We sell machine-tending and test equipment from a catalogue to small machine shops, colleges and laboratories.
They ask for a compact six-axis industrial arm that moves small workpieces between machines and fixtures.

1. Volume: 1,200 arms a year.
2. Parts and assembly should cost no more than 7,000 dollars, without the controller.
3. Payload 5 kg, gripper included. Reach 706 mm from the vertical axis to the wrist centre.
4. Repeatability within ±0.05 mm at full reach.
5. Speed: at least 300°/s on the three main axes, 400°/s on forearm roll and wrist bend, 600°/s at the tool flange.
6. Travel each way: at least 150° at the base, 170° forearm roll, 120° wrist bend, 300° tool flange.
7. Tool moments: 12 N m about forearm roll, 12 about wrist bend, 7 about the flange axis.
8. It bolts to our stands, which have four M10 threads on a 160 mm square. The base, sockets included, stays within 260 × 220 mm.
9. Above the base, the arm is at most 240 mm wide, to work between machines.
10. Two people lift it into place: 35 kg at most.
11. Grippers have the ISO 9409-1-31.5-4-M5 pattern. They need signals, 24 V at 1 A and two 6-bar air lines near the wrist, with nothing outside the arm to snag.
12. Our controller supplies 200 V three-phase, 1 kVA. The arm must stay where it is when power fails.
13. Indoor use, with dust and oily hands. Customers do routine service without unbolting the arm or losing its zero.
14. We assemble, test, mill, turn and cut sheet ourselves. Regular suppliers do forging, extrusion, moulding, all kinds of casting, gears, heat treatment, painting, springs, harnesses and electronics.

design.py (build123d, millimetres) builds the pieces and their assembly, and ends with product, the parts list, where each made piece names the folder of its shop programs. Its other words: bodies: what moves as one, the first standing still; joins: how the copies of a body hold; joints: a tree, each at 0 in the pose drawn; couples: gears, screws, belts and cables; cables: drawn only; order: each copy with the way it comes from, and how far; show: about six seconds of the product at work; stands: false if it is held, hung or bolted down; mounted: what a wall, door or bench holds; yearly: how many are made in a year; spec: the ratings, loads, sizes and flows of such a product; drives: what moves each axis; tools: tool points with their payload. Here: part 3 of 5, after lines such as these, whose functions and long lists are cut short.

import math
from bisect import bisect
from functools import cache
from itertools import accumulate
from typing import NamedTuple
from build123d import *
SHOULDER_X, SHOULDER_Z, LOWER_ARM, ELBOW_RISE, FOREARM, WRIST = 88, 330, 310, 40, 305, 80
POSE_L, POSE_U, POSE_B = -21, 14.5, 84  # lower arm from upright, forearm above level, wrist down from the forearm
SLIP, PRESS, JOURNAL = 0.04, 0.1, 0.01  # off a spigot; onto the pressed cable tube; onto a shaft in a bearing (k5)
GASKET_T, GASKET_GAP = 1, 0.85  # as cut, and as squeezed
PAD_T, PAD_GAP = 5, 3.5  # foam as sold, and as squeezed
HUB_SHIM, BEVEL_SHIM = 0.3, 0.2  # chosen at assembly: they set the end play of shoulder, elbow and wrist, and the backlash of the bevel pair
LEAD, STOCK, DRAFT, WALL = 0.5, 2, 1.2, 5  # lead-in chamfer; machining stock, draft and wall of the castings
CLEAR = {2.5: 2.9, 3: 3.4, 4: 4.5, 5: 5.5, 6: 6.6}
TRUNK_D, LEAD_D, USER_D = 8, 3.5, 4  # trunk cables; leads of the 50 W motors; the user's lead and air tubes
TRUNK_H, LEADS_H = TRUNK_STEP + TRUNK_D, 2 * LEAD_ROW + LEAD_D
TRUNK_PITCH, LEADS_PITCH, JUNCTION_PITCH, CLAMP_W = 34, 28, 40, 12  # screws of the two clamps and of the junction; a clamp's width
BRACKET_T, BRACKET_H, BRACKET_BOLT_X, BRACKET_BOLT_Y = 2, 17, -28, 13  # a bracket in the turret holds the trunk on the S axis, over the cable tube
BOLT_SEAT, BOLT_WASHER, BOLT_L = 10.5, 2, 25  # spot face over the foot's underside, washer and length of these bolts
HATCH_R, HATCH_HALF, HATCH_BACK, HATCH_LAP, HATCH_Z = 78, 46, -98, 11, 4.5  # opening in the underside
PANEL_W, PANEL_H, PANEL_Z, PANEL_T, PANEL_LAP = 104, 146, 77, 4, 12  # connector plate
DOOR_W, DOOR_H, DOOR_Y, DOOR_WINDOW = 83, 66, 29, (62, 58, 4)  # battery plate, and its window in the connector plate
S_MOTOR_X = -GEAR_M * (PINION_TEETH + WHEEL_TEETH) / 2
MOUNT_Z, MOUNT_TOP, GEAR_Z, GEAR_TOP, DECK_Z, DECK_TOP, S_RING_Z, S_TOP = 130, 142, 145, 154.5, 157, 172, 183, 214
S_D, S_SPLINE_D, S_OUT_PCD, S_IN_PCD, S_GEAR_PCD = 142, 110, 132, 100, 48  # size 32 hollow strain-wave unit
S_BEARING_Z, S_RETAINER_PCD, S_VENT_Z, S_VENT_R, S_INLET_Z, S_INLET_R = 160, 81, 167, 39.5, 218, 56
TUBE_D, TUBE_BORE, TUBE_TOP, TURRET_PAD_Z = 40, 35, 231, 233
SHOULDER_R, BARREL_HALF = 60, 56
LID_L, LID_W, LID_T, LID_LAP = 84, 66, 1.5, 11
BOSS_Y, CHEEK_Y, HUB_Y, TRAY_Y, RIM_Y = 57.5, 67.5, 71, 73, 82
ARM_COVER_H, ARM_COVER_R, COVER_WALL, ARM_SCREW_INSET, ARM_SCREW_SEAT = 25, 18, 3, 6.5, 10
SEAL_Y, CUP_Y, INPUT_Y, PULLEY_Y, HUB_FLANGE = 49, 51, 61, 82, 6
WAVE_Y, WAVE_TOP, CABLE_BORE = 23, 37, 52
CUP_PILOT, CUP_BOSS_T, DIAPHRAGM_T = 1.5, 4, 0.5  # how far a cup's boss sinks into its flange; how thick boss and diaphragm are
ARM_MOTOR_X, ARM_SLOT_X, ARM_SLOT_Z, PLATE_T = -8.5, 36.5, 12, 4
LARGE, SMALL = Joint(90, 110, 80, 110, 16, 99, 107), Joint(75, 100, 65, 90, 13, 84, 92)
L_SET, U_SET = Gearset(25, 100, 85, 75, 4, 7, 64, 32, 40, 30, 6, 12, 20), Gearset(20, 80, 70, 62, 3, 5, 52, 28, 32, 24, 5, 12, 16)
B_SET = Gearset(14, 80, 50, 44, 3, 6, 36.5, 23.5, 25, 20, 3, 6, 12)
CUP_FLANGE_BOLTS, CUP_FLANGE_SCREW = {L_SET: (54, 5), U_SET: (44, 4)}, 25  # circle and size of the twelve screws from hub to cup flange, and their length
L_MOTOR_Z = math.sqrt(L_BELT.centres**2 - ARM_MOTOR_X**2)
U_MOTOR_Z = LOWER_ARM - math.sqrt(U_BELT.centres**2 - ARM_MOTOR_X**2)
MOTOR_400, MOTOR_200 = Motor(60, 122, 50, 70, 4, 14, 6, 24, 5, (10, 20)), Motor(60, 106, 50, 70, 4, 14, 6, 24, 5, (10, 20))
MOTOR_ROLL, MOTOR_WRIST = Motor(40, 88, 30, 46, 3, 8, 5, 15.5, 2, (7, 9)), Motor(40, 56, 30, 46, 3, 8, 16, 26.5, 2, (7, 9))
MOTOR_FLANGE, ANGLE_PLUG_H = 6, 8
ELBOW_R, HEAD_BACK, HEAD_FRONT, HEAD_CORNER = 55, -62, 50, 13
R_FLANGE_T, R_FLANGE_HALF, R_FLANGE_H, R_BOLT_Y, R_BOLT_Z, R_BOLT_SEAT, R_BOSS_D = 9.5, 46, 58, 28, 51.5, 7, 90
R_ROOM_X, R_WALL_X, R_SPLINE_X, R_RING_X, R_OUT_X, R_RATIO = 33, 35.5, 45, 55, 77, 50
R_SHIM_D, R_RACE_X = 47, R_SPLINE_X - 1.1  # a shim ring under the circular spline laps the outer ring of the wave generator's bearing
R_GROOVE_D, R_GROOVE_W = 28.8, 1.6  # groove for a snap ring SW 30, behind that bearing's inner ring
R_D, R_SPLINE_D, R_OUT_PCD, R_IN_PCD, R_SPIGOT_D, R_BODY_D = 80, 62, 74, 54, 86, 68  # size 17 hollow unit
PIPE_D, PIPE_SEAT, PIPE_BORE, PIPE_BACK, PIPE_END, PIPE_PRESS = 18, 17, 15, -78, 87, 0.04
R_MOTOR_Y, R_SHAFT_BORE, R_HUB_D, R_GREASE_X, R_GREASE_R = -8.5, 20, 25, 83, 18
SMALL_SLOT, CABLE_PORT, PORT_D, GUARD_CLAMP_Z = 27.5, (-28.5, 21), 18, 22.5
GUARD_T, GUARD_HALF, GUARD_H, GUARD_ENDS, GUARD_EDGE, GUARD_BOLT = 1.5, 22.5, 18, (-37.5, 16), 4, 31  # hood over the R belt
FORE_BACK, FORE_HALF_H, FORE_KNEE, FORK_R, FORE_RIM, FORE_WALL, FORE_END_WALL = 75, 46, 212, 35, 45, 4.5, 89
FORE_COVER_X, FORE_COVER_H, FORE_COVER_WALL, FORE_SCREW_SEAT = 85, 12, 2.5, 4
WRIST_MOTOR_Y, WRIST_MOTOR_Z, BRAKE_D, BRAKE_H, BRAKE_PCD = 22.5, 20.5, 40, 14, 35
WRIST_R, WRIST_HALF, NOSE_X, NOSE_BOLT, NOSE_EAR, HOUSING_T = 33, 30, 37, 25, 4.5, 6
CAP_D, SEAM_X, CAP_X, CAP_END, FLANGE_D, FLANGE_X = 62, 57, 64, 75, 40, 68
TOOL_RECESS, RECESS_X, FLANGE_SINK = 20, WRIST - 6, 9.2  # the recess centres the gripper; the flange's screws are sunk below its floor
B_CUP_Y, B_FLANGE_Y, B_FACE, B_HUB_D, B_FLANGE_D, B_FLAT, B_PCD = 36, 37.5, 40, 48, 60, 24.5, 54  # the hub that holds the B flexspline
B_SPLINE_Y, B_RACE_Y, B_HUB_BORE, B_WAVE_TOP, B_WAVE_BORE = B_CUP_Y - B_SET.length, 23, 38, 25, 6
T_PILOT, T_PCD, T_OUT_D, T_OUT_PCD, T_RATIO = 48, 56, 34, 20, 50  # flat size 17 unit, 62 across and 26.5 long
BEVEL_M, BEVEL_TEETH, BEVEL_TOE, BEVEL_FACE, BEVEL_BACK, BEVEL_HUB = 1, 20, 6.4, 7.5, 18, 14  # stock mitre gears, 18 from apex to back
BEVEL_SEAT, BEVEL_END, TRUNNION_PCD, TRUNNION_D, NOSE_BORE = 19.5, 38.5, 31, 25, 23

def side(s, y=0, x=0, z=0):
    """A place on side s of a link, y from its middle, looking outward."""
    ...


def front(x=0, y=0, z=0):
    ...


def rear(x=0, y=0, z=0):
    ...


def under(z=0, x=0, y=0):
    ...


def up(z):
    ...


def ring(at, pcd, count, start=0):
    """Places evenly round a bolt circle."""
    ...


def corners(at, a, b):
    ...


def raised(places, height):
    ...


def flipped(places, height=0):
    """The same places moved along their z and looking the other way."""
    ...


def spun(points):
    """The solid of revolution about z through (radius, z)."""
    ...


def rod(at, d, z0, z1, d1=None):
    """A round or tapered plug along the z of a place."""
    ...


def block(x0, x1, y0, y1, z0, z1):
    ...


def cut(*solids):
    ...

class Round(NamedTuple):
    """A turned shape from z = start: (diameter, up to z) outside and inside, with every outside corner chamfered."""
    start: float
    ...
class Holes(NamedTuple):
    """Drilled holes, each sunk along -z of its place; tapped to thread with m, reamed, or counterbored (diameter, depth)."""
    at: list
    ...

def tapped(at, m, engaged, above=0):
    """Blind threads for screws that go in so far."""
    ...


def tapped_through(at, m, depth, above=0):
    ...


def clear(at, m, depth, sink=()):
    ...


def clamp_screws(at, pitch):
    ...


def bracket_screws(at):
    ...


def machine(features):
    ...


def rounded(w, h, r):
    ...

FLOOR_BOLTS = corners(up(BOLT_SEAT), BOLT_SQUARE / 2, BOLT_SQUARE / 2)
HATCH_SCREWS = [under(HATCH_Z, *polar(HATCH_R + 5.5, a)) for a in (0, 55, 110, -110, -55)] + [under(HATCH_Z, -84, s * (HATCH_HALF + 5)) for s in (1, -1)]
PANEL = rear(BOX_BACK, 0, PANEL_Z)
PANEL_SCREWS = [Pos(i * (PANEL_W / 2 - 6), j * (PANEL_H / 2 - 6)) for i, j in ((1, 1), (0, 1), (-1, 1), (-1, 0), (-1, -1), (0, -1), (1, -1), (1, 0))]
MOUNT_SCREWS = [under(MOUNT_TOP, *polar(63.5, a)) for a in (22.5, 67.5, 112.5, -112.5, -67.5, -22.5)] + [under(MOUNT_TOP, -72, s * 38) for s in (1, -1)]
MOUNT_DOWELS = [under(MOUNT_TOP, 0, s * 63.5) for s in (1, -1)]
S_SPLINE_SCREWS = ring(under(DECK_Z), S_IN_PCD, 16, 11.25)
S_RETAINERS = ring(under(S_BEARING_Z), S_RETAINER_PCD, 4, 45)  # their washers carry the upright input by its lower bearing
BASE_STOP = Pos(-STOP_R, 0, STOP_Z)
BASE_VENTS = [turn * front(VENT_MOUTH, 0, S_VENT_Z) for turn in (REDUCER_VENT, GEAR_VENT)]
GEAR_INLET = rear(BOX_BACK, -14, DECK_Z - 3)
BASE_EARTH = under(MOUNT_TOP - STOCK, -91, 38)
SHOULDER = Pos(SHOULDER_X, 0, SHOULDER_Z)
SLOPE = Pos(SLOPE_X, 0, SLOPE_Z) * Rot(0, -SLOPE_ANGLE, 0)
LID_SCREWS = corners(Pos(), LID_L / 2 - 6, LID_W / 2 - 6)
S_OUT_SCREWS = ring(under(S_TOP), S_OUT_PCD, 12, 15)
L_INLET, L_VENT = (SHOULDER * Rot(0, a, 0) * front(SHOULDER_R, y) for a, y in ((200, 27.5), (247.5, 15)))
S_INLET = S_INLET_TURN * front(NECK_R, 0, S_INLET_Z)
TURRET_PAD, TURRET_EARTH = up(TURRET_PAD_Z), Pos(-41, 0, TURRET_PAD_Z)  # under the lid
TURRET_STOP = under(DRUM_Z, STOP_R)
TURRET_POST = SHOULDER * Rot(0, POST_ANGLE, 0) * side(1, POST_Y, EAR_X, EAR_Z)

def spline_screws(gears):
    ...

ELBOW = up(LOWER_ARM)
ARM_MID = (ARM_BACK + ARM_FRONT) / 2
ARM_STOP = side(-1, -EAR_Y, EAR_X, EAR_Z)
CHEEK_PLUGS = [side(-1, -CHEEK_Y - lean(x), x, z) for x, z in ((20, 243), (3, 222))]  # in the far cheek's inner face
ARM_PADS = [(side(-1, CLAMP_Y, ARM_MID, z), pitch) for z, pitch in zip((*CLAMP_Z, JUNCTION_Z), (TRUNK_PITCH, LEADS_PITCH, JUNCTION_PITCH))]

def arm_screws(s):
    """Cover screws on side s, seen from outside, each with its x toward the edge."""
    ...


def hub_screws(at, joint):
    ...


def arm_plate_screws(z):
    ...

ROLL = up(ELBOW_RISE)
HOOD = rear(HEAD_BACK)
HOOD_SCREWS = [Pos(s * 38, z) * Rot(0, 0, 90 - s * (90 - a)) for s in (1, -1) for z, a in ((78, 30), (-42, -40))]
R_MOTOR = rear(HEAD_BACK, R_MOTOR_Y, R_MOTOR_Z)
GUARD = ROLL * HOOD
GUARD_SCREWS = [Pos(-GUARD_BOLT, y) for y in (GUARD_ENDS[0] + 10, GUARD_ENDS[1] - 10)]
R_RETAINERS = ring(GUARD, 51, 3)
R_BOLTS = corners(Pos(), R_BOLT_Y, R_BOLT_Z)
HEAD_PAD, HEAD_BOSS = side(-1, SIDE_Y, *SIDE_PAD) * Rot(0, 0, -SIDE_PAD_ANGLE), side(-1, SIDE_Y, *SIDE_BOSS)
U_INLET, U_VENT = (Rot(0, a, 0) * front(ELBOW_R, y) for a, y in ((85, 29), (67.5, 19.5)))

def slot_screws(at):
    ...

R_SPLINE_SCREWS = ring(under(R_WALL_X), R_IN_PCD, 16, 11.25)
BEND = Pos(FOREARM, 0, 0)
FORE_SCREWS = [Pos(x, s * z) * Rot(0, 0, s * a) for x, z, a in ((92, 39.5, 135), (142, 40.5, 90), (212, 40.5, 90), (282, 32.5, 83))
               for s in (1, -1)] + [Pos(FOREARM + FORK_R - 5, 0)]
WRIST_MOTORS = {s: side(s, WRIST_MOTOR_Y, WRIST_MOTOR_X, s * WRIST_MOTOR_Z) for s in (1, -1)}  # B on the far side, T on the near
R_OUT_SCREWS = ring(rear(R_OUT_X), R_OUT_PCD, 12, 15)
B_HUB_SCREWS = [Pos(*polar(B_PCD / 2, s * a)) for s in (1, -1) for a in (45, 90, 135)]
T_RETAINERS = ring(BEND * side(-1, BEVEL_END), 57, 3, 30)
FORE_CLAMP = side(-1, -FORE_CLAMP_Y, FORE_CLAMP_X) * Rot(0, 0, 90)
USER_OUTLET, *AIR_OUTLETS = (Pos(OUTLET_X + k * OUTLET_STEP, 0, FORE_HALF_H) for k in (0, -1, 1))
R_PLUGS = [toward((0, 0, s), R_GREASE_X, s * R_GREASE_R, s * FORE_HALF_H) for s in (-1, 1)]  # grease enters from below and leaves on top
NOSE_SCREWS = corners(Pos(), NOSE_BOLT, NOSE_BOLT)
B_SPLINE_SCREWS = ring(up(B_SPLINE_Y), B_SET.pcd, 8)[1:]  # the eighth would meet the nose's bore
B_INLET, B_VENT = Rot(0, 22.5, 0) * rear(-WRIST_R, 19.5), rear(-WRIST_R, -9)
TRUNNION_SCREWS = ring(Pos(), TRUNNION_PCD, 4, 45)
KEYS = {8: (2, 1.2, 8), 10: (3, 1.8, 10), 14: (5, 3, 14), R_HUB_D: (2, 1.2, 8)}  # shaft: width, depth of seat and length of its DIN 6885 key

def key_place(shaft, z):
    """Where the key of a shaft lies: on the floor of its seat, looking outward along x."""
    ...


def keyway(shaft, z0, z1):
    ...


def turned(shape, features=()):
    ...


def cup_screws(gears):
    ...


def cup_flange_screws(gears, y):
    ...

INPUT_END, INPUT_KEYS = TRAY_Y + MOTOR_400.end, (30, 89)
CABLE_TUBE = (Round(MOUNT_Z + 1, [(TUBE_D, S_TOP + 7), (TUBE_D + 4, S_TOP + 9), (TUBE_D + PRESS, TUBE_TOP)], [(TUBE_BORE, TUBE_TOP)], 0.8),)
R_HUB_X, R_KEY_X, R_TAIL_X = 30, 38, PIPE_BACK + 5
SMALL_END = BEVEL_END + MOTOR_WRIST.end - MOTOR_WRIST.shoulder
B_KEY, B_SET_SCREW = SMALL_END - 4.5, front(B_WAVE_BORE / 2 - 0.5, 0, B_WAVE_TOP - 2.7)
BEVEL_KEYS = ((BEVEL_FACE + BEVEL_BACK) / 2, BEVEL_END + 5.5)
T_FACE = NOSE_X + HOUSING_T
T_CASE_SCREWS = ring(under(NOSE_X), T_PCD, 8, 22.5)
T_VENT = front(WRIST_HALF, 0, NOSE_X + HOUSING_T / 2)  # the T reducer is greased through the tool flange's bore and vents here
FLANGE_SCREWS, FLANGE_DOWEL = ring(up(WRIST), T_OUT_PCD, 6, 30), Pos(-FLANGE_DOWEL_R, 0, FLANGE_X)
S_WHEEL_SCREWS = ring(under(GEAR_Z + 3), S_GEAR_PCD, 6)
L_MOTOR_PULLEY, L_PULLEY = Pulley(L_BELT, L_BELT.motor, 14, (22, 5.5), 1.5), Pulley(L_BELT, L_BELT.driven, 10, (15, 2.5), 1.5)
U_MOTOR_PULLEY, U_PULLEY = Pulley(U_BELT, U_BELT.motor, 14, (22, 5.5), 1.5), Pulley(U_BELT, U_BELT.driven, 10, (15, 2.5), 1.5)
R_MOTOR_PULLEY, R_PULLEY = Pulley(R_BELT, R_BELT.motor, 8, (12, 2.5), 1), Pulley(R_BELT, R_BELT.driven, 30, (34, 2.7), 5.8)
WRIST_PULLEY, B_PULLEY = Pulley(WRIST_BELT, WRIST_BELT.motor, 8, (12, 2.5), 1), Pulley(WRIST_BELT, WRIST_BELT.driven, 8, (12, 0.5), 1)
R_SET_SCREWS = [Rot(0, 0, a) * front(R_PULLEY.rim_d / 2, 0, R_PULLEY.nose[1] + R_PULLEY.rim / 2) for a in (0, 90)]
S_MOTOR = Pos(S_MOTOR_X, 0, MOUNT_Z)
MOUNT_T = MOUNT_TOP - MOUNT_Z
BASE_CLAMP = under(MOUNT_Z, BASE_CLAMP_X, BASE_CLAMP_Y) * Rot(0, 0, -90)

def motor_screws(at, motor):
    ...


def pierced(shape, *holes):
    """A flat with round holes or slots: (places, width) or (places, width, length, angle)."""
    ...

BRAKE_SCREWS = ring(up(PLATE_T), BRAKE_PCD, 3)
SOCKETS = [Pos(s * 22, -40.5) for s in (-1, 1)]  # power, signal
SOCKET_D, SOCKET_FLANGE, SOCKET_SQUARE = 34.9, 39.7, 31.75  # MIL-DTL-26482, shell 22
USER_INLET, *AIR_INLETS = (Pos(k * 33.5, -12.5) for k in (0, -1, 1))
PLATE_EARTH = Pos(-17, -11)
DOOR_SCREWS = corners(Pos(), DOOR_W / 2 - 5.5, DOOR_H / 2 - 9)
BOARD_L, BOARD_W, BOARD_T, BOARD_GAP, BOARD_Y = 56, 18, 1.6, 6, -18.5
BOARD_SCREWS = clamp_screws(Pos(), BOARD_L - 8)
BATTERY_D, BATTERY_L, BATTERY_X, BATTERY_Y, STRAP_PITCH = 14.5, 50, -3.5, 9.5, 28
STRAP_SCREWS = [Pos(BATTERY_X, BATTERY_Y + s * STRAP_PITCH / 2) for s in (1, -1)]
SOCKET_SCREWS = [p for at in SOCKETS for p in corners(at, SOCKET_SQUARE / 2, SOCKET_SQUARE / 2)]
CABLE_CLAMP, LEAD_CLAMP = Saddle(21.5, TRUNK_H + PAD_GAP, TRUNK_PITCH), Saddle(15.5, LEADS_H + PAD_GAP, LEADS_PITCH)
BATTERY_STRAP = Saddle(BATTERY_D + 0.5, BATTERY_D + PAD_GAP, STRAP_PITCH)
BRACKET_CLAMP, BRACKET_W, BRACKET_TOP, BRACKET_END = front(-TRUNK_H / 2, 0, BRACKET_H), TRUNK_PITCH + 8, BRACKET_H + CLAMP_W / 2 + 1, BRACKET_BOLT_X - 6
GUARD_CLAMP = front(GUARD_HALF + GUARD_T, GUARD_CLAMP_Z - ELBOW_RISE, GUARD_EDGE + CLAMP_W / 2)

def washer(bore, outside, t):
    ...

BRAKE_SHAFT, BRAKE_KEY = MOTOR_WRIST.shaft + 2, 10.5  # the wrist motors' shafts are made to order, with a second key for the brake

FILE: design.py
@cache
def brake_body():
    return turned(Round(PLATE_T, [(BRAKE_D, PLATE_T + BRAKE_H)], [(18, PLATE_T + 2), (27, PLATE_T + 4.1), (16.06, PLATE_T + BRAKE_H)], 0),
                  [clear(raised(BRAKE_SCREWS, BRAKE_H), 2.5, BRAKE_H, (5.4, 5.5))])


@cache
def brake_disc():
    top = MOTOR_WRIST.shoulder - 0.5
    with BuildPart() as p:
        Round(PLATE_T + 2.1, [(26, PLATE_T + 4), (16, top)], [(BRAKE_SHAFT + SLIP / 2, top)], 0).revolve()
        keyway(BRAKE_SHAFT, PLATE_T, top)
    return p.part


@cache
def circular_spline(gears):
    z = CUP_Y - gears.length
    return turned(Round(z, [(gears.d - SLIP, z + gears.flange), (gears.cup + 3, z + 10)], [(gears.cup + 0.1, z + 10)], 0.3),
                  [clear(ring(up(z + gears.flange), gears.pcd, 16, 11.25), gears.m, gears.flange)])

@cache
def flexspline(gears):
    """Teeth, wall, diaphragm and boss."""
    z, top = CUP_Y - gears.length, CUP_Y + CUP_PILOT
    floor = top - CUP_BOSS_T + 0.5
    with BuildPart() as p:
        Round(z, [(gears.cup, z + 10), (gears.cup - 1.4, floor + DIAPHRAGM_T)], [(gears.cup - 2.6, floor), (gears.boss_bore, floor + DIAPHRAGM_T)], 0).revolve()
        Round(top - CUP_BOSS_T, [(gears.boss - SLIP, top)], [(gears.boss_bore, top)], 0).revolve()
        machine([clear(flipped(cup_screws(gears)), gears.boss_m, CUP_BOSS_T)])
    return p.part


@cache
def wave_generator(gears):
    z = CUP_Y - gears.length
    with BuildPart() as p:
        Round(z, [(gears.cup - 2.7, z + 9), (22, WAVE_TOP)], [(15, WAVE_Y)] * (z < WAVE_Y) + [(10, WAVE_TOP)], 0.3).revolve()
        keyway(10, z, WAVE_TOP)
    return p.part


S_SPLINE_THREADS = tapped(raised(S_SPLINE_SCREWS, DECK_Z - DECK_TOP), 5, 10.5)
S_WAVE_THREADS = tapped(raised(S_WHEEL_SCREWS, GEAR_Z + 3 - DECK_TOP), 3, 6)
R_SPLINE_THREADS = tapped(raised(R_SPLINE_SCREWS, R_WALL_X - R_SPLINE_X), 3, 8)
B_WAVE_THREAD = tapped_through([B_SET_SCREW * up(4.5)], 3, 4.5)
T_OUT_THREADS = tapped(raised(FLANGE_SCREWS, FLANGE_X - WRIST), 3, 5)
T_INLET = tapped_through([up(FLANGE_X)], 5, FLANGE_X - SEAM_X)


def hat(teeth, cup, race, d, z0, z1, z2):
    """A hat flexspline with the outer ring of its cross-roller bearing, from z1 to z2; its teeth begin at z0."""
    return spun([(cup / 2, z0), (teeth / 2, z0), (teeth / 2, z2 - 7), (race / 2, z2 - 7), (race / 2, z1), (d / 2, z1), (d / 2, z2 - LEAD), (d / 2 - LEAD, z2),
                 (race / 2, z2), (race / 2, z2 - 6), (cup / 2, z2 - 6)])


@cache
def s_spline():
    return turned(Round(DECK_TOP, [(S_SPLINE_D - SLIP, S_RING_Z), (116, S_TOP - 7.1)], [(82.1, DECK_TOP + 14), (86, S_TOP - 7.1)], 0.3), [S_SPLINE_THREADS])


@cache
def s_flexspline():
    with BuildPart() as p:
        add(hat(82, 79.6, 116.06, S_D - SLIP, DECK_TOP + 2, S_RING_Z, S_TOP))
        machine([clear(flipped(S_OUT_SCREWS), 5, S_TOP - S_RING_Z)])
    return p.part


@cache
def s_wave_generator():
    return turned(Round(S_BEARING_Z + 9, [(60, DECK_TOP + 2), (79.5, DECK_TOP + 14), (54, S_TOP), (50 + JOURNAL, S_TOP + 6.5)],
                        [(55.03, DECK_TOP), (TUBE_D + 2, S_TOP + 6.5)], 0.3), [S_WAVE_THREADS])


@cache
def r_spline():
    return turned(Round(R_SPLINE_X, [(R_SPLINE_D - SLIP, R_RING_X - 0.1), (60, R_OUT_X - 7.1)], [(45.1, R_RING_X), (47, R_OUT_X - 7.1)], 0.3),
                  [R_SPLINE_THREADS])


@cache
def r_flexspline():
    with BuildPart() as p:
        add(hat(45, 43.4, 60.06, R_D - SLIP, R_SPLINE_X + 1, R_RING_X, R_OUT_X))
        machine([clear(ring(up(R_OUT_X), R_OUT_PCD, 12, 15), 3, R_OUT_X - R_RING_X)])
    return p.part


@cache
def r_wave_generator():
    """Its bearing sits between a collar and a snap ring, and takes the gear's thrust both ways."""
    with BuildPart() as p:
        Round(R_HUB_X, [(30 + JOURNAL, R_RACE_X), (34, R_SPLINE_X + 1), (43.3, R_RING_X)], [(R_HUB_D, R_SPLINE_X + 0.5), (PIPE_D + 0.5, R_RING_X)], 0.3).revolve()
        cut(washer(R_GROOVE_D, 34, R_GROOVE_W).moved(up(R_RACE_X - 7 - R_GROOVE_W)))
        keyway(R_HUB_D, R_HUB_X, R_SPLINE_X)
    return p.part


@cache
def b_spline():
    top = B_SPLINE_Y + B_SET.flange
    return turned(Round(B_SPLINE_Y, [(B_SET.d - SLIP, top)], [(B_SET.cup + 0.1, top)], 0.3), [clear(ring(up(top), B_SET.pcd, 8), B_SET.m, B_SET.flange)])


B_CUP_SCREWS = ring(under(B_CUP_Y - 2.4), B_SET.boss_pcd, 8)


@cache
def b_flexspline():
    return turned(Round(B_SPLINE_Y + 0.8, [(B_SET.cup, B_SPLINE_Y + 7), (B_SET.cup - 0.8, B_CUP_Y - 1.8), (B_SET.boss - SLIP, B_CUP_Y)],
                        [(B_SET.cup - 2, B_CUP_Y - 2.4), (B_SET.boss_bore, B_CUP_Y)], 0), [clear(B_CUP_SCREWS, B_SET.boss_m, 2.4)])


@cache
def b_wave_generator():
    return turned(Round(B_SPLINE_Y + 0.8, [(B_SET.cup - 2.1, B_SPLINE_Y + 7), (14, B_WAVE_TOP)], [(B_WAVE_BORE, B_WAVE_TOP)], 0.3), [B_WAVE_THREAD])


@cache
def t_case():
    """Circular spline and outer ring, with the seam between them."""
    return turned(Round(T_FACE - 1.5, [(T_PILOT - SLIP, T_FACE), (CAP_D, SEAM_X - 0.3), (CAP_D - 0.8, SEAM_X + 0.3), (CAP_D, CAP_X), (T_PILOT - SLIP, FLANGE_X - 2)],
                        [(44.1, SEAM_X - 0.1), (45.06, FLANGE_X - 3), (T_OUT_D + 0.5, FLANGE_X - 2)], 0.3),
                  [clear(raised(T_CASE_SCREWS, -HOUSING_T), 3, CAP_X - T_FACE)])


@cache
def t_output():
    return turned(Round(T_FACE + 1, [(44, SEAM_X), (45, FLANGE_X - 3.1), (T_OUT_D - SLIP, FLANGE_X)], [(42.6, SEAM_X), (0, FLANGE_X)], 0),
                  [T_OUT_THREADS, T_INLET, Holes([FLANGE_DOWEL], 2.98, 4)])


@cache
def t_wave_generator():
    with BuildPart() as p:
        Round(BEVEL_END, [(12, BEVEL_END + 2), (15, T_FACE + 1), (42.5, T_FACE + 8)], [(8, SMALL_END + 0.5), (11, T_FACE + 8)], 0.3).revolve()
        keyway(8, BEVEL_END, SMALL_END + 0.5)
    return p.part


UNION_IN, USER_IN = 12, 8  # how far their threads reach in


@cache
def air_union():
    """Push-in at both ends; its hexagon is drawn round."""
    return turned(Round(-UNION_IN, [(10, 0), (12.5, 3), (9.5, 9)], [(USER_D, 9)], 0.3))


@cache
def user_socket():
    """A keyed M12 socket; its hexagon is drawn round."""
    with BuildPart() as p:
        Round(-USER_IN, [(12, 0), (15, 3), (12, 12)], [(0, 5), (8.5, 12)], 0.3).revolve()
        add(block(-0.7, 0.7, 3.3, 4.6, 5, 11))
    return p.part


@cache
def receptacle():
    """A keyed round socket with a square flange and 41 pins; its cables leave a potted shell behind the plate."""
    with BuildPart() as p:
        Round(-20, [(SOCKET_D, 16)], [(0, 6), (31, 16)]).revolve()
        extrude(pierced(rounded(SOCKET_FLANGE, SOCKET_FLANGE, 3), (corners(Pos(), SOCKET_SQUARE / 2, SOCKET_SQUARE / 2), CLEAR[3])), 2.5)
        add([block(-1.2, 1.2, 14, 16, 6, 15), *[rod(at, 1, 6, 13) for at in [Pos(), *ring(Pos(), 8, 7), *ring(Pos(), 16, 13), *ring(Pos(), 24, 20)]]])
    return p.part


PLUG_W, PLUG_H, PLUG_ENDS = 31, 9, (-29, -3)  # a mated pair of 20-pole plugs of 3 mm pitch


@cache
def junction():
    """The signal pair on a holder, and the power pair on top of it."""
    with BuildPart() as p:
        extrude(pierced(rounded(JUNCTION_PITCH + 9, 12, 3), (clamp_screws(Pos(), JUNCTION_PITCH), CLEAR[3])), 2)
        add(block(-PLUG_W / 2 + 1, PLUG_W / 2 - 1, PLUG_ENDS[0] + 4, PLUG_ENDS[1] - 1, 0, 2 * PLUG_H))
        add([block(-PLUG_W / 2, PLUG_W / 2, *PLUG_ENDS, z, z + PLUG_H) for z in (2, 2.5 + PLUG_H)])
    return p.part


@cache
def battery():
    return turned(Round(-BATTERY_L / 2, [(BATTERY_D, BATTERY_L / 2)]))


# ================================================================ The arm in its pose: where each copy lies, what it moves with, and when it goes in
LOWER = SHOULDER * Rot(0, POSE_L, 0)
UPPER = Pos((LOWER * ELBOW).position) * Rot(0, -POSE_U, 0)
FORE = UPPER * ROLL
HAND = FORE * BEND * Rot(0, POSE_B, 0)
# Places count from the top of the steel bench, on which the foot lies flat. The bench is no part of the robot; the tips of the bolts in it are at z = 0
BENCH = up(BOLT_L - BOLT_WASHER - BOLT_SEAT)
PLACES, BODIES, JOINS, ORDER = {}, {"base": []}, [], []


def point(at, *offset):
    return [round(v, 3) for v in (at * Pos(*offset) if offset else at).position]


def way(at, local=(0, 0, 1)):
    return [round(v, 6) for v in (at * Pos(*local)).position - at.position]


def lay(piece, body, *places):
    """Lays copies of a piece on a body, and gives their names."""
    have = PLACES.setdefault(piece, [])
    names = [f"{piece}-{len(have) + k + 1}" for k in range(len(places))]
    have += [BENCH * at for at in places]
    BODIES.setdefault(body, []).extend(names)
    return names


def put(steps, names, source=None, travel=40):
    """One step of the assembly: the copies come along the z of the place named as their source."""
    steps.append({"put": names} if source is None else {"put": names, "from": way(source), "travel": travel})
    return names


def group(name, steps, into, source, travel):
    into += [{"group": name, "steps": steps}]
    put(into, ["@" + name], source, travel)


def along(steps, names, *path):
    """A step whose copies come in by several straight moves, given from their place outward."""
    steps.append({"put": names, "path": list(path)})
    return names


def screws(steps, kind, body, places, path=None):
    names = lay(kind, body, *places)
    return along(steps, names, *path) if path else put(steps, names, places[0], float(kind.rpartition("x")[2]) + 3)


def pressed(names, seat):
    JOINS.extend([name, seat, "press"] for name in names)
    return names


def bearing(steps, size, at, source, outer, inner, travel=30):
    """A ball bearing whose rings go with two bodies; gives the inner ring."""
    rings = lay(f"Bearing {size} outer", outer[0], at) + lay(f"Bearing {size} inner", inner, at)
    pressed(put(steps, rings, source, travel)[:1], outer[1])
    return rings[1:]


def seal(steps, size, at, source, body, seat):
    pressed(put(steps, lay(f"Seal {size}", body, at), source, 20), seat)


def glued(names, seat):
    JOINS.extend([name, seat, "glue"] for name in names)
    return names


def retainers(steps, body, places, size="4x12", t=1, kind="Button screw M4x6"):
    """Washers that lap over a bearing's outer ring."""
    put(steps, lay(f"Washer {size}", body, *places), places[0], 10)
    screws(steps, kind, body, raised(places, t))


def plugs(steps, body, m, *places):
    for place in places:
        screws(steps, f"Plug M{m}x{m}", body, [place * up(-0.5)])


def earth(steps, body, at, kind, *path):
    along(steps, lay("Earth lug", body, at), *path)
    screws(steps, kind, body, [at * up(1)], path)


def keyed(steps, shaft, body, at, z):
    w, _, length = KEYS[shaft]
    place = at * key_place(shaft, z)
    return put(steps, lay(f"Key {w}x{length}", body, place), place, 5)


def pulley(steps, piece, body, at, travel=25):
    return put(steps, lay(piece, body, at), at, travel)[0]


def rim(steps, piece, body, at, wheel):
    """The washer that is a pulley's second rim, and the screw in the shaft's end."""
    put(steps, lay(piece, body, at * up(wheel.shape.end)), at, 10)
    screws(steps, "Button screw M4x10" if wheel.belt.pitch == 5 else "Button screw M3x8", body, [at * up(wheel.shape.end + wheel.rim)])


def belt(steps, piece, body, driven, motor, wheel):
    along = Vector(way(driven))
    reach = motor.position - driven.position
    at = Plane(driven.position, x_dir=reach - along * reach.dot(along), z_dir=along).location * up(wheel.foot + 0.7)
    return put(steps, lay(piece, body, at), at, 15)[0]


def motor_on_plate(steps, name, motor, plate, at, turn, body, rotor):
    """A motor screwed to its slotted plate; gives case and rotor."""
    unit = put(steps, lay(f"{name} case", body, at * Rot(0, 0, turn)) + lay(f"{name} rotor", rotor, at * Rot(0, 0, turn)))
    put(steps, lay(plate, body, at), at, 30)
    screws(steps, f"Cap screw M{motor.m}x10", body, flipped(motor_screws(at, motor), -MOTOR_FLANGE))
    return unit


def arm_bearing(steps, at, joint, body, seat):
    size = f"{joint.bore}x{joint.outside}x{joint.width}"
    inner = bearing(steps, size, at * up(SEAL_Y - joint.width), at, (body, seat), "lower arm")
    seal(steps, f"{joint.track}x{joint.seal}x{BARREL_HALF - SEAL_Y}", at * up(SEAL_Y), at, body, seat)
    return inner


def barrel_fittings(steps, axis, at, joint, gears, body, seat):
    """Circular spline, bearings and seals of the shoulder's or the elbow's barrel; gives the inner rings of the far and the near side."""
    put(steps, lay(f"{axis} circular spline", body, at * side(1)), at * side(1), 45)
    screws(steps, f"Cap screw M{gears.m}x{gears.flange * 2}", body, [at * p * up(gears.flange) for p in spline_screws(gears)])
    return arm_bearing(steps, at * side(1), joint, body, seat), arm_bearing(steps, at * side(-1), SMALL, body, seat)


def hubs(axis, at, piece, joint, gears, rings):
    """The cable hub goes in first and centres the arm; the drive hub with flexspline, input shaft and wave generator follows from the far side,
    while its input is turned by hand until the teeth drop into mesh. A medium-strength retaining compound then keeps the inner rings from creeping."""
    far, near, steps, turning = at * side(1), at * side(-1), [], f"{axis} input"
    put(ORDER, lay("Hub shim", "lower arm", near * up(SEAL_Y)), near, 40)
    glued(rings[1], put(ORDER, lay("Cable hub", "lower arm", near), near, 55)[0])
    screws(ORDER, "Cap screw M4x12", "lower arm", hub_screws(near * up(HUB_Y + HUB_FLANGE), SMALL))
    hub = put(steps, lay(piece, "lower arm", far))[0]
    glued(rings[0], hub)
    inner = bearing(steps, "10x26x8", far * up(PULLEY_Y - 8), near, ("lower arm", hub), turning, 55)
    put(steps, lay("Input sleeve", "lower arm", far * up(INPUT_Y + 8)), near, 45)
    put(steps, lay("Input collar", turning, far * up(INPUT_Y + 8)), near, 45)
    inner += bearing(steps, "10x26x8", far * up(INPUT_Y), near, ("lower arm", hub), turning, 40)
    put(steps, lay(f"{axis} cup flange", "lower arm", far), near, 35)
    screws(steps, f"Cap screw M{CUP_FLANGE_BOLTS[gears][1]}x{CUP_FLANGE_SCREW}", "lower arm", [far * p for p in cup_flange_screws(gears, HUB_Y + HUB_FLANGE)])
    put(steps, lay(f"{axis} flexspline", "lower arm", far), near, 40)
    screws(steps, f"Cap screw M{gears.boss_m}x{gears.boss_screw}", "lower arm", [far * p * up(CUP_BOSS_T) for p in cup_screws(gears)])
    # the key lies in its seat before the shaft goes in
    aside = []
    pressed(inner, put(aside, lay("Input shaft", turning, far))[0])
    keyed(aside, 10, turning, far, INPUT_KEYS[0])
    group(f"{axis} shaft", aside, steps, near, 85)
    put(steps, lay(f"{axis} wave generator", turning, far), near, 25)
    put(steps, lay("Washer 4x12", turning, far * under(WAVE_Y)), near, 10)
    screws(steps, "Button screw M4x10", turning, [far * under(WAVE_Y - 1)])
    group(f"{axis} hub", steps, ORDER, far, 70)
    screws(ORDER, "Cap screw M4x12", "lower arm", hub_screws(far * up(HUB_Y + HUB_FLANGE), joint))


def arm_drive(axis, at, name, motor, z, turn, wheel, motor_wheel):
    """Motor, pulleys and belt of the shoulder or elbow; gives the motor's case and rotor."""
    face, far, steps = LOWER * side(1, TRAY_Y, ARM_MOTOR_X, z), at * side(1), []
    unit = motor_on_plate(steps, name, motor, "Arm motor plate", face, turn, "lower arm", f"{axis} motor")
    group(f"{axis} motor unit", steps, ORDER, face, 140)
    screws(ORDER, "Cap screw M4x10", "lower arm", [LOWER * p * up(PLATE_T) for p in arm_plate_screws(z)])
    keyed(ORDER, 10, f"{axis} input", far, INPUT_KEYS[1])
    driven, driving = far * up(PULLEY_Y), face * Rot(0, 0, turn) * up(motor.shoulder)
    pulley(ORDER, f"{axis} pulley", f"{axis} input", driven)
    pulley(ORDER, f"{axis} motor pulley", f"{axis} motor", driving)
    belt(ORDER, f"{axis} belt", "lower arm", driven, driving, wheel)
    rim(ORDER, f"{axis} rim", f"{axis} input", driven, wheel)
    rim(ORDER, f"{axis} rim", f"{axis} motor", driving, motor_wheel)
    return unit


def bevel_cartridge(steps, piece, at, turning, turn=0):
    """A mitre gear on its shaft, on two bearings in their housing."""
    housing, back, turned_to = put(steps, lay(piece, "wrist", at))[0], at * under(), at * Rot(0, 0, turn)
    inner = bearing(steps, "10x19x5", at * up(BEVEL_SEAT), back, ("wrist", housing), turning)
    put(steps, lay("Bevel collar", turning, at * up(BEVEL_SEAT + 5)), at, 25)
    inner += bearing(steps, "10x19x5", at * up(BEVEL_END - 5), at, ("wrist", housing), turning)
    shaft = []
    pressed(inner, put(shaft, lay("Bevel shaft", turning, turned_to))[0])
    put(shaft, lay("Bevel shim", turning, at * up(BEVEL_SEAT - BEVEL_SHIM)), at, 40)
    for z in BEVEL_KEYS:
        keyed(shaft, 8, turning, turned_to, z)
    put(shaft, lay("Mitre gear", turning, turned_to), back, 15)
    put(shaft, lay("Washer 3x9", turning, at * under(BEVEL_FACE)), back, 10)
    screws(shaft, "Button screw M3x8", turning, [at * under(BEVEL_FACE - 0.8)])
    group(f"{turning} with gear", shaft, steps, back, 45)
    return housing


def padded_clamp(steps, strap, body, at, travel=15):
    """A clamp with its foam pad stuck in; gives the places of its screws."""
    name, aside = "Cable" if strap is CABLE_CLAMP else "Lead", []
    clamp = put(aside, lay(f"{name} clamp", body, at))[0]
    glued(put(aside, lay(f"{name} pad", body, at * under(strap.high)), at * under(), strap.high + 1), clamp)
    group(f"{clamp} with pad", aside, steps, at, travel)
    return raised(clamp_screws(at, strap.pitch), strap.t)


def trunk_bracket(body, at, path, screw_path):
    """The trunk is clamped to its bracket on the bench, and the bracket is then screwed in."""
    aside = []
    put(aside, lay("Cable bracket", body, at))
    screws(aside, "Cap screw M3x5", body, padded_clamp(aside, CABLE_CLAMP, body, at * BRACKET_CLAMP))
    ORDER.append({"group": f"{body} bracket", "steps": aside})
    along(ORDER, [f"@{body} bracket"], *path)
    screws(ORDER, "Cap screw M4x8", body, bracket_screws(at * up(BRACKET_T)), screw_path)


def user_fittings(steps, body, socket_at, unions_at):
    put(steps, lay("User socket", body, socket_at), socket_at, 15)
    put(steps, lay("Air union", body, *unions_at), socket_at, 15)


def cover(piece, body, at, shell, kind):
    put(ORDER, lay(piece, body, at), at, 45)
    screws(ORDER, kind, body, [at * p * up(shell[1]) for p in shell[0]])


HOME, BELOW = Pos(), under()

# ---- S axis: the upper bearing is pressed onto the wave generator on the bench; the turret takes reducer and bearing, goes onto the base,
# and the gears and the motor follow from below
put(ORDER, lay("Base", "base", HOME))
screws(ORDER, "Cap screw M8x12", "base", [BASE_STOP])
plugs(ORDER, "base", 6, *BASE_VENTS, GEAR_INLET)
BASE_LUG = BASE_EARTH * Rot(0, 0, -45)
earth(ORDER, "base", BASE_LUG, "Button screw M4x6", [0, 0, -150])
turret = []
put(turret, lay("Turret", "turret", HOME))
pressed(put(turret, lay("Cable tube", "turret", HOME), BELOW, 40), "Turret-1")
s_reducer = []
put(s_reducer, lay("S flexspline", "turret", HOME) + lay("S circular spline", "base", HOME) + lay("S wave generator", "S input", HOME))
s_upper = put(s_reducer, lay("Bearing 50x65x7 outer", "turret", up(S_TOP)) + lay("Bearing 50x65x7 inner", "S input", up(S_TOP)), HOME, 15)
pressed(s_upper[1:], "S wave generator-1")
group("S reducer with bearing", s_reducer, turret, BELOW, 100)
glued(s_upper[:1], "Turret-1")  # retaining compound, as on the arm's hubs
screws(turret, "Cap screw M5x40", "turret", raised(S_OUT_SCREWS, S_TOP - S_RING_Z))
screws(turret, "Cap screw M8x10", "turret", [TURRET_STOP])
screws(turret, "Cap screw M8x12", "turret", [TURRET_POST])
plugs(turret, "turret", 6, L_INLET)
plugs(turret, "turret", 5, L_VENT, S_INLET)
l_rings = barrel_fittings(turret, "L", SHOULDER, LARGE, L_SET, "turret", "Turret-1")
group("turret unit", turret, ORDER, HOME, 90)
screws(ORDER, "Cap screw M5x20", "base", raised(S_SPLINE_SCREWS, -5.5))
s_lower = bearing(ORDER, "55x72x9", up(S_BEARING_Z), BELOW, ("base", "Base-1"), "S input", 175)
retainers(ORDER, "base", S_RETAINERS)
pressed(s_lower, put(ORDER, lay("S wheel", "S input", HOME), BELOW, 180)[0])
screws(ORDER, "Cap screw M3x30", "S input", S_WHEEL_SCREWS)
for pin, place in zip(("Dowel 5x16", "Relieved pin"), raised(MOUNT_DOWELS, -8)):
    pressed(put(ORDER, lay(pin, "base", place), BELOW, 160), "Base-1")
mount, s_motor = [], S_MOTOR * Rot(0, 0, -90)
put(mount, lay("Motor mount", "base", HOME))
seal(mount, "40x52x8", under(MOUNT_Z + 8), BELOW, "base", "Motor mount-1")
seal(mount, "25x35x6", under(MOUNT_TOP, S_MOTOR_X), HOME, "base", "Motor mount-1")
S_UNIT = put(mount, lay("Motor 400 W case", "base", s_motor) + lay("Motor 400 W rotor", "S motor", S_MOTOR), BELOW, 35)
screws(mount, "Cap screw M4x12", "base", flipped(motor_screws(S_MOTOR, MOTOR_400), -MOTOR_FLANGE))
put(mount, lay("S pinion", "S motor", S_MOTOR * up(-MOUNT_Z)), HOME, 25)
put(mount, lay("Washer 4x20", "S motor", S_MOTOR * up(GEAR_TOP - MOUNT_Z)), HOME, 10)
screws(mount, "Button screw M4x10", "S motor", [S_MOTOR * up(GEAR_TOP - MOUNT_Z + 1.25)])
group("S motor unit", mount, ORDER, BELOW, 170)
screws(ORDER, "Cap screw M5x20", "base", raised(MOUNT_SCREWS, MOUNT_T))

# ---- Shoulder
put(ORDER, lay("Lower arm", "lower arm", LOWER), LOWER, 140)
screws(ORDER, "Cap screw M8x16", "lower arm", [LOWER * ARM_STOP])
plugs(ORDER, "lower arm", 5, *[LOWER * p for p in CHEEK_PLUGS])
hubs("L", LOWER, "Shoulder hub", LARGE, L_SET, l_rings)

# ---- Elbow
elbow = []
put(elbow, lay("Elbow casing", "elbow", UPPER))
u_rings = barrel_fittings(elbow, "U", UPPER, SMALL, U_SET, "elbow", "Elbow casing-1")
plugs(elbow, "elbow", 6, UPPER * U_INLET)
plugs(elbow, "elbow", 5, UPPER * U_VENT)
screws(elbow, "Cap screw M4x8", "elbow", [UPPER * HEAD_BOSS])
group("elbow unit", elbow, ORDER, LOWER, 140)
hubs("U", LOWER * ELBOW, "Elbow hub", SMALL, U_SET, u_rings)
L_UNIT = arm_drive("L", LOWER, "Motor 400 W", MOTOR_400, L_MOTOR_Z, 180, L_PULLEY, L_MOTOR_PULLEY)
U_UNIT = arm_drive("U", LOWER * ELBOW, "Motor 200 W", MOTOR_200, U_MOTOR_Z, 0, U_PULLEY, U_MOTOR_PULLEY)

# ---- R axis: the wave generator is pressed into its housing on the bench; the forearm takes reducer and housing, and is bolted to the casing
fore, ROLL_AXIS, BEHIND = [], FORE * front(), FORE * rear()
put(fore, lay("Forearm", "forearm", FORE))
plugs(fore, "forearm", 5, *[FORE * p for p in R_PLUGS])
pressed(put(fore, lay("Roll pipe", "forearm", ROLL_AXIS), BEHIND, 20), "Forearm-1")
put(fore, lay("R flexspline", "forearm", ROLL_AXIS) + lay("R circular spline", "elbow", ROLL_AXIS), BEHIND, 165)
screws(fore, "Cap screw M3x30", "forearm", [FORE * p * up(R_OUT_X - R_RING_X) for p in R_OUT_SCREWS])
housing = []
put(housing, lay("Roll housing", "elbow", ROLL_AXIS))
r_inner = bearing(housing, "30x42x7", ROLL_AXIS * up(R_RACE_X - 7), ROLL_AXIS, ("elbow", "Roll housing-1"), "R input", 45)
put(housing, lay("Roll shim", "elbow", ROLL_AXIS * up(R_RACE_X)), ROLL_AXIS, 35)
pressed(r_inner, put(housing, lay("R wave generator", "R input", ROLL_AXIS), ROLL_AXIS, 45)[0])
JOINS.append([*put(housing, lay("Snap ring", "R input", ROLL_AXIS * up(R_RACE_X - 7 - 1.5)), BEHIND, 15), "R wave generator-1", "snap"])
group("roll housing unit", housing, fore, BEHIND, 160)
screws(fore, "Cap screw M3x16", "elbow", [ROLL_AXIS * p for p in R_SPLINE_SCREWS])
group("forearm unit", fore, ORDER, ROLL_AXIS, 140)
screws(ORDER, "Cap screw M6x16", "elbow", [ROLL_AXIS * p for p in raised(R_BOLTS, HEAD_FRONT + R_BOLT_SEAT)])
shaft = []
put(shaft, lay("Roll shaft", "R input", ROLL_AXIS))
keyed(shaft, R_HUB_D, "R input", ROLL_AXIS, R_KEY_X)
group("roll shaft with key", shaft, ORDER, BEHIND, 135)
pressed(bearing(ORDER, "30x42x7", ROLL_AXIS * up(HEAD_BACK), BEHIND, ("elbow", "Elbow casing-1"), "R input"), "Roll shaft-1")
retainers(ORDER, "elbow", [UPPER * p for p in R_RETAINERS])
bearing(ORDER, "17x26x5", ROLL_AXIS * up(PIPE_BACK), BEHIND, ("R input", "Roll shaft-1"), "forearm", 15)
roll_motor, R_FACE = [], UPPER * R_MOTOR
R_UNIT = motor_on_plate(roll_motor, "Roll motor", MOTOR_ROLL, "Roll motor plate", R_FACE, 0, "elbow", "R motor")
group("R motor unit", roll_motor, ORDER, R_FACE, 100)
screws(ORDER, "Cap screw M4x10", "elbow", raised(slot_screws(R_FACE), PLATE_T))
r_driven, r_driving = UPPER * GUARD, R_FACE * up(MOTOR_ROLL.shoulder)
pulley(ORDER, "R pulley", "R input", r_driven)
for place in R_SET_SCREWS:
    screws(ORDER, "Set screw M3x6", "R input", [r_driven * place * up(R_PULLEY.bore / 2 + 6 - SLIP / 4 - R_PULLEY.rim_d / 2)])
pulley(ORDER, "R motor pulley", "R motor", r_driving)
belt(ORDER, "R belt", "elbow", r_driven, r_driving, R_PULLEY)
rim(ORDER, "R rim", "R motor", r_driving, R_MOTOR_PULLEY)

# ---- B axis: the trunnion centres the wrist in the fork, then the hub with flexspline and input slides into mesh from the other side
B_AXIS, B_SPLINE, CROSS_AXIS, T_AXIS = FORE * BEND * side(1), HAND * side(1), HAND * side(-1), HAND * front()
wrist = []
put(wrist, lay("Wrist body", "wrist", HAND))
plugs(wrist, "wrist", 5, HAND * B_INLET, HAND * B_VENT)
bearing(wrist, "4x8x3", B_SPLINE * up(B_SPLINE_Y - 3), B_SPLINE, ("wrist", "Wrist body-1"), "B input")
put(wrist, lay("B circular spline", "wrist", B_SPLINE), B_SPLINE, 25)
screws(wrist, "Cap screw M3x12", "wrist", [B_SPLINE * p * up(B_SET.flange) for p in B_SPLINE_SCREWS])
b_ring = bearing(wrist, "45x58x7", B_SPLINE * up(B_RACE_Y), B_SPLINE, ("wrist", "Wrist body-1"), "forearm", 15)
group("wrist unit", wrist, ORDER, ROLL_AXIS, 80)
cross = []
bevel_cartridge(cross, "Trunnion", CROSS_AXIS, "T cross shaft")
group("trunnion unit", cross, ORDER, CROSS_AXIS, 45)
screws(ORDER, "Cap screw M3x12", "wrist", [CROSS_AXIS * p for p in raised(TRUNNION_SCREWS, BEVEL_END - 3.2)])
pressed(bearing(ORDER, "40x52x7", CROSS_AXIS * up(BEVEL_END - 7), CROSS_AXIS, ("forearm", "Forearm-1"), "wrist"), "Trunnion-1")
retainers(ORDER, "forearm", [FORE * p for p in T_RETAINERS], "2.5x8", 0.8, "Cap screw M2.5x6")
b_hub, b_shaft, INTO_CUP = [], [], B_AXIS * under()
glued(b_ring, put(b_hub, lay("B hub", "forearm", B_AXIS))[0])  # retaining compound, as on the arm's hubs
put(b_hub, lay("Wrist shim", "forearm", B_AXIS * up(WRIST_HALF)), INTO_CUP, 10)
bearing(b_hub, "8x14x4", B_AXIS * up(B_CUP_Y), INTO_CUP, ("forearm", "B hub-1"), "B input")
put(b_hub, lay("B flexspline", "forearm", B_AXIS), INTO_CUP, 20)
screws(b_hub, "Cap screw M3x6", "forearm", [B_AXIS * p for p in B_CUP_SCREWS])
put(b_shaft, lay("B shaft", "B input", B_AXIS))
put(b_shaft, lay("B wave generator", "B input", B_AXIS), INTO_CUP, 20)
screws(b_shaft, "Set screw M3x4", "B input", [B_AXIS * B_SET_SCREW * up(4)])
group("B shaft with wave generator", b_shaft, b_hub, INTO_CUP, 40)
put(b_hub, lay("Pulley shim", "B input", B_AXIS * up(B_FACE)), B_AXIS, 15)
keyed(b_hub, 8, "B input", B_AXIS, B_KEY)
group("B hub unit", b_hub, ORDER, B_AXIS, 40)
screws(ORDER, "Button screw M3x8", "forearm", [B_AXIS * p for p in raised(B_HUB_SCREWS, B_FACE)])

# ---- T axis
twist, MESH_TURN = [], 180 / BEVEL_TEETH
bevel_cartridge(twist, "Twist housing", T_AXIS, "T input", MESH_TURN)
plugs(twist, "wrist", 3, T_AXIS * T_VENT)
put(twist, lay("T wave generator", "T input", T_AXIS * Rot(0, 0, MESH_TURN)), T_AXIS, 20)
put(twist, lay("Washer 3x9", "T input", T_AXIS * up(SMALL_END + 0.5)), T_AXIS, 10)
screws(twist, "Button screw M3x8", "T input", [T_AXIS * up(SMALL_END + 1.3)])
t_reducer = []
put(t_reducer, lay("T reducer output", "flange", T_AXIS) + lay("T reducer case", "wrist", T_AXIS))

pressed(put(t_reducer, lay("Dowel 3x8", "flange", T_AXIS * FLANGE_DOWEL * up(-4)), T_AXIS, 10), "T reducer output-1")
group("T reducer with dowel", t_reducer, twist, T_AXIS, 20)
plugs(twist, "flange", 5, T_AXIS * up(FLANGE_X))
cap = []
put(cap, lay("Wrist cap", "wrist", T_AXIS))
seal(cap, "40x47x4", T_AXIS * up(CAP_END - 4), T_AXIS, "wrist", "Wrist cap-1")
group("cap unit", cap, twist, T_AXIS, 20)
screws(twist, "Cap screw M3x30", "wrist", [T_AXIS * p * up(-3.2) for p in T_CASE_SCREWS])
put(twist, lay("Tool flange", "flange", T_AXIS), T_AXIS, 20)
screws(twist, "Cap screw M3x8", "flange", [T_AXIS * p * up(-FLANGE_SINK) for p in FLANGE_SCREWS])
group("twist unit", twist, ORDER, T_AXIS, 45)
screws(ORDER, "Cap screw M4x12", "wrist", [T_AXIS * p for p in raised(NOSE_SCREWS, T_FACE)])

# ---- Wrist motors, brakes and belts
WRIST_UNITS = {}
for s, axis, turning, axle, piece, wheel in ((1, "B", "B input", B_AXIS, "B pulley", B_PULLEY), (-1, "T", "T cross shaft", CROSS_AXIS, "Wrist pulley", WRIST_PULLEY)):
    face, unit = FORE * WRIST_MOTORS[s], []
    WRIST_UNITS[axis] = motor_on_plate(unit, "Wrist motor", MOTOR_WRIST, "Wrist motor plate", face, 90, "forearm", f"{axis} motor")
    put(unit, lay("Brake body", "forearm", face) + lay("Brake disc", f"{axis} motor", face * Rot(0, 0, 90)), face, 30)
    screws(unit, "Cap screw M2.5x12", "forearm", [face * p * up(BRAKE_H - 5.5) for p in BRAKE_SCREWS])
    group(f"{axis} motor unit", unit, ORDER, face, 90)
    screws(ORDER, "Cap screw M4x10", "forearm", raised(slot_screws(face), PLATE_T))
    driven, driving = axle * up(BEVEL_END + WRIST_PULLEY.foot - wheel.foot), face * Rot(0, 0, 90) * up(MOTOR_WRIST.shoulder)
    pulley(ORDER, piece, turning, driven)
    pulley(ORDER, "Wrist pulley", f"{axis} motor", driving)
    belt(ORDER, "Wrist belt", "forearm", driven, driving, wheel)
    rim(ORDER, "Wrist rim", turning, driven, wheel)
    rim(ORDER, "Wrist rim", f"{axis} motor", driving, WRIST_PULLEY)

# ---- Harness fittings, from the forearm down, and the connector plate
user_fittings(ORDER, "forearm", FORE * USER_OUTLET, [FORE * p for p in AIR_OUTLETS])
pressed(along(ORDER, lay("Cable bush", "forearm", FORE * front(FORE_END_WALL)), way(FORE, (10, 0, 0)), [0, -60, 0]), "Roll pipe-1")
screws(ORDER, "Cap screw M3x6", "forearm", padded_clamp(ORDER, LEAD_CLAMP, "forearm", FORE * FORE_CLAMP))
pressed(put(ORDER, lay("Cable bush", "forearm", FORE * rear(PIPE_BACK)), BEHIND, 20), "Roll pipe-1")
pressed(put(ORDER, lay("Port bush", "elbow", UPPER * rear(HEAD_BACK, *CABLE_PORT)), BEHIND, 20), "Elbow casing-1")
guard, ON_GUARD = [], UPPER * GUARD * GUARD_CLAMP
put(guard, lay("Belt guard", "elbow", UPPER * GUARD))
pressed(put(guard, lay("Stud", "elbow", *clamp_screws(ON_GUARD * up(-GUARD_T), LEADS_PITCH)), ON_GUARD * under(), 10), "Belt guard-1")
group("guard with studs", guard, ORDER, BEHIND, 25)
screws(ORDER, "Cap screw M4x8", "elbow", [UPPER * GUARD * p * up(GUARD_T) for p in GUARD_SCREWS])
put(ORDER, lay("Nut M3", "elbow", *padded_clamp(ORDER, LEAD_CLAMP, "elbow", ON_GUARD)), ON_GUARD, 8)
(LOWER_CLAMP, _), (UPPER_CLAMP, _), (JUNCTION, _) = ARM_PADS
for strap, place in ((LEAD_CLAMP, UPPER_CLAMP), (CABLE_CLAMP, LOWER_CLAMP)):
    screws(ORDER, "Cap screw M3x6", "lower arm", padded_clamp(ORDER, strap, "lower arm", LOWER * place))
put(ORDER, lay("Harness junction", "lower arm", LOWER * JUNCTION), LOWER * JUNCTION, 15)
screws(ORDER, "Cap screw M3x6", "lower arm", raised(clamp_screws(LOWER * JUNCTION, JUNCTION_PITCH), 2))
TURRET_LUG, BY_LID = TURRET_EARTH * Rot(0, 0, -90), [[0, 0, 60], [-100, 0, 0]]
trunk_bracket("turret", TURRET_PAD, [[0, 0, 21], way(SLOPE, (0, 0, 80))], BY_LID)
earth(ORDER, "turret", TURRET_LUG, "Button screw M4x6", *BY_LID)
pressed(put(ORDER, lay("Trunk bush", "turret", under(CABLE_TUBE[0].start)), BELOW, 145), "Cable tube-1")
screws(ORDER, "Cap screw M3x6", "base", padded_clamp(ORDER, CABLE_CLAMP, "base", BASE_CLAMP, MOUNT_Z + 5))
PLATE = PANEL * up(GASKET_GAP)
put(ORDER, lay("Panel gasket", "base", PANEL), PANEL, 10)
panel = []
put(panel, lay("Connector plate", "base", PLATE))
put(panel, lay("Power socket", "base", PLATE * SOCKETS[0] * up(PANEL_T)) + lay("Signal socket", "base", PLATE * SOCKETS[1] * up(PANEL_T)), PLATE, 25)
screws(panel, "Cap screw M3x6", "base", [PLATE * p * up(PANEL_T + 2.5) for p in SOCKET_SCREWS])
user_fittings(panel, "base", PLATE * USER_INLET * up(PANEL_T), [PLATE * p * up(PANEL_T) for p in AIR_INLETS])
PLATE_LUG = PLATE * PLATE_EARTH * under() * Rot(0, 0, 180)
earth(panel, "base", PLATE_LUG, "Button screw M4x5", [15, 0, 0])
group("connector unit", panel, ORDER, PLATE, 30)
screws(ORDER, "Button screw M4x10", "base", [PLATE * p * up(PANEL_T) for p in PANEL_SCREWS])
door, INWARD, DOOR = [], PLATE * under(), PLATE * Pos(0, DOOR_Y, PANEL_T + GASKET_GAP)
BOARD, CRADLE = DOOR * under(-BOARD_GAP, 0, BOARD_Y), DOOR * under(0, BATTERY_X, BATTERY_Y)
put(ORDER, lay("Battery gasket", "base", DOOR * up(-GASKET_GAP)), PLATE, 20)
put(door, lay("Battery plate", "base", DOOR))
pressed(put(door, lay("Standoff", "base", *[BOARD * p * up(-BOARD_GAP - PANEL_T) for p in BOARD_SCREWS]), PLATE, 12), "Battery plate-1")
put(door, lay("Battery board", "base", BOARD), INWARD, 15)
screws(door, "Cap screw M3x6", "base", [BOARD * p * up(BOARD_T) for p in BOARD_SCREWS])
glued(put(door, lay("Foam pad", "base", CRADLE), INWARD, 10), "Battery plate-1")
put(door, lay("Battery", "base", CRADLE * front(0, 0, PAD_GAP + BATTERY_D / 2)), INWARD, 20)
put(door, lay("Battery strap", "base", CRADLE * Rot(0, 0, 90)), INWARD, 20)
screws(door, "Cap screw M3x5", "base", [DOOR * p for p in flipped(STRAP_SCREWS, -BATTERY_STRAP.t)])
group("battery unit", door, ORDER, PLATE, 35)
screws(ORDER, "Button screw M4x10", "base", [DOOR * p * up(PANEL_T) for p in DOOR_SCREWS])

# ---- Covers
put(ORDER, lay("Bottom plate", "base", up(HATCH_Z - LID_T)), BELOW, 10)
screws(ORDER, "Button screw M4x8", "base", raised(HATCH_SCREWS, LID_T))
put(ORDER, lay("Lid gasket", "turret", SLOPE), SLOPE, 8)
put(ORDER, lay("Turret lid", "turret", SLOPE * up(GASKET_GAP)), SLOPE, 8)
screws(ORDER, "Button screw M4x8", "turret", [SLOPE * p * up(GASKET_GAP + LID_T) for p in LID_SCREWS])
for s, piece in ((1, "Belt cover"), (-1, "Harness cover")):
    cover(piece, "lower arm", LOWER * side(s, RIM_Y), (arm_screws(s), ARM_SCREW_SEAT), "Button screw M5x16")
    cover("Forearm cover", "forearm", FORE * side(s, FORE_RIM), (FORE_SCREWS, FORE_SCREW_SEAT), "Button screw M4x10")
cover("Elbow hood", "elbow", UPPER * HOOD, (HOOD_SCREWS, FORE_SCREW_SEAT), "Button screw M4x10")

# ---- On the bench
BENCH_BOLTS = []
for s, places in ((1, FLOOR_BOLTS[:2]), (-1, FLOOR_BOLTS[2:])):
    from_side = [[0, 0, 35], [0, s * 50, 0]]
    along(ORDER, lay("Washer 10x20", "base", *places), *from_side)
    BENCH_BOLTS += screws(ORDER, "Cap screw M10x25", "base", raised(places, BOLT_WASHER), from_side)


# ================================================================ Harness
def cable(d, finish, *route):
    """A cable through (body, place, point, direction), both given in the place's frame."""
    return {"d": d, "finish": finish, "through": [[body, point(BENCH * at, *p), way(at, Vector(v).normalized())] for body, at, p, v in route]}


def on(body, at, *spots):
    return [(body, at, p, v) for p, v in zip(spots[::2], spots[1::2])]


def stations(body, at, *spots):
    """Cuts through a bundle, each given by its middle, the way it runs and the way its rows lie."""
    return [(body, at * Plane(p, x_dir=across, z_dir=v).location) for p, v, across in zip(spots[::3], spots[1::3], spots[2::3])]


def clamped(body, at, high, run, across):
    """Where a bundle enters and leaves the clamp at a place: it runs along the clamp's y, and its rows lie along x, each either way."""
    return stations(body, at, *[v for end in (-1, 1) for v in ((0, end * run * CLAMP_W / 2, high / 2), (0, run, 0), (across, 0, 0))])


def strand(bundle, spot):
    return [(body, at, (*spot, 0), (0, 0, 1)) for body, at in bundle]


# The trunk is four cables in a square, with the user's lead in their middle and an air tube at each side. From the base's clamp it hangs in a free loop
# round the tub, and then rises through the cable tube to the turret's bracket: 480 of length share the S axis's turn, and the loop gives what the outer lines
# need to wind up. It twists again between the turret's bracket and the lower arm's clamp.
S_LOOP = stations("base", HOME, (54, 33, 112), (5, -4.5, -1.8), (4.5, 5, 0), (60, -28, 97), (-3.1, -5, -1.9), (5, -2.4, -1.9), (49, -43, 90), (-4.1, -5, -2.9), (5, -3.1, -1.7),
                  (24, -67, 51), (-1.3, 0.4, -5), (5, -3.6, -1.6), (6, -28, 22), (-1.4, 5, 1), (1.6, 1.4, -5), (0, 0, 57), (0, 0, 1), (0, 1, 0))
S_TWIST = clamped("base", BASE_CLAMP, TRUNK_H, 1, 1) + S_LOOP + clamped("turret", TURRET_PAD * BRACKET_CLAMP, TRUNK_H, 1, 1)
TRUNK = (S_TWIST + stations("turret", HOME, (13, -3, 283), (3, -0.6, 2.4), (0.15, 1, 0), (45, -9, 305), (3, -0.8, 1.6), (0.25, 1, 0.1))
         + stations("lower arm", LOWER, (-11, -42, -11), (0.35, -1, -0.1), (1, 0.35, 0), (ARM_MID, -63, -13), (0, -1, 0), (1, 0, 0), (ARM_MID, -94, 18), (0, 0, 1), (1, 0, 0))
         + clamped("lower arm", LOWER * LOWER_CLAMP, TRUNK_H, 1, 1))
# The leads lie in three rows: the user's lines in the middle, those of B and T on either side, and those of R at one edge as far as the guard's clamp.
# They twist between the lower arm's clamp and the guard. From there 360 of length share the R axis's turn: a free loop in the hood, and the roll pipe.
U_TWIST = (clamped("lower arm", LOWER * UPPER_CLAMP, LEADS_H, 1, 1)
           + stations("lower arm", LOWER, (-5, -90, LOWER_ARM - 22), (0, 0, 1), (1, 0, 0), (0, -68, LOWER_ARM), (0, 1, 0.1), (1, 0, 0))
           + stations("elbow", UPPER, (-3, -46, 9), (-0.3, 1, 0.6), (1, 0, 0.7), (-27, -26, GUARD_CLAMP_Z - 1), (-1, 0, 0.1), (0.1, 0.3, 1),
                      (-45, -26.5, GUARD_CLAMP_Z), (-1, -0.15, 0), (0, 0, 1))
           + clamped("elbow", ON_GUARD, LEADS_H, 1, 1))
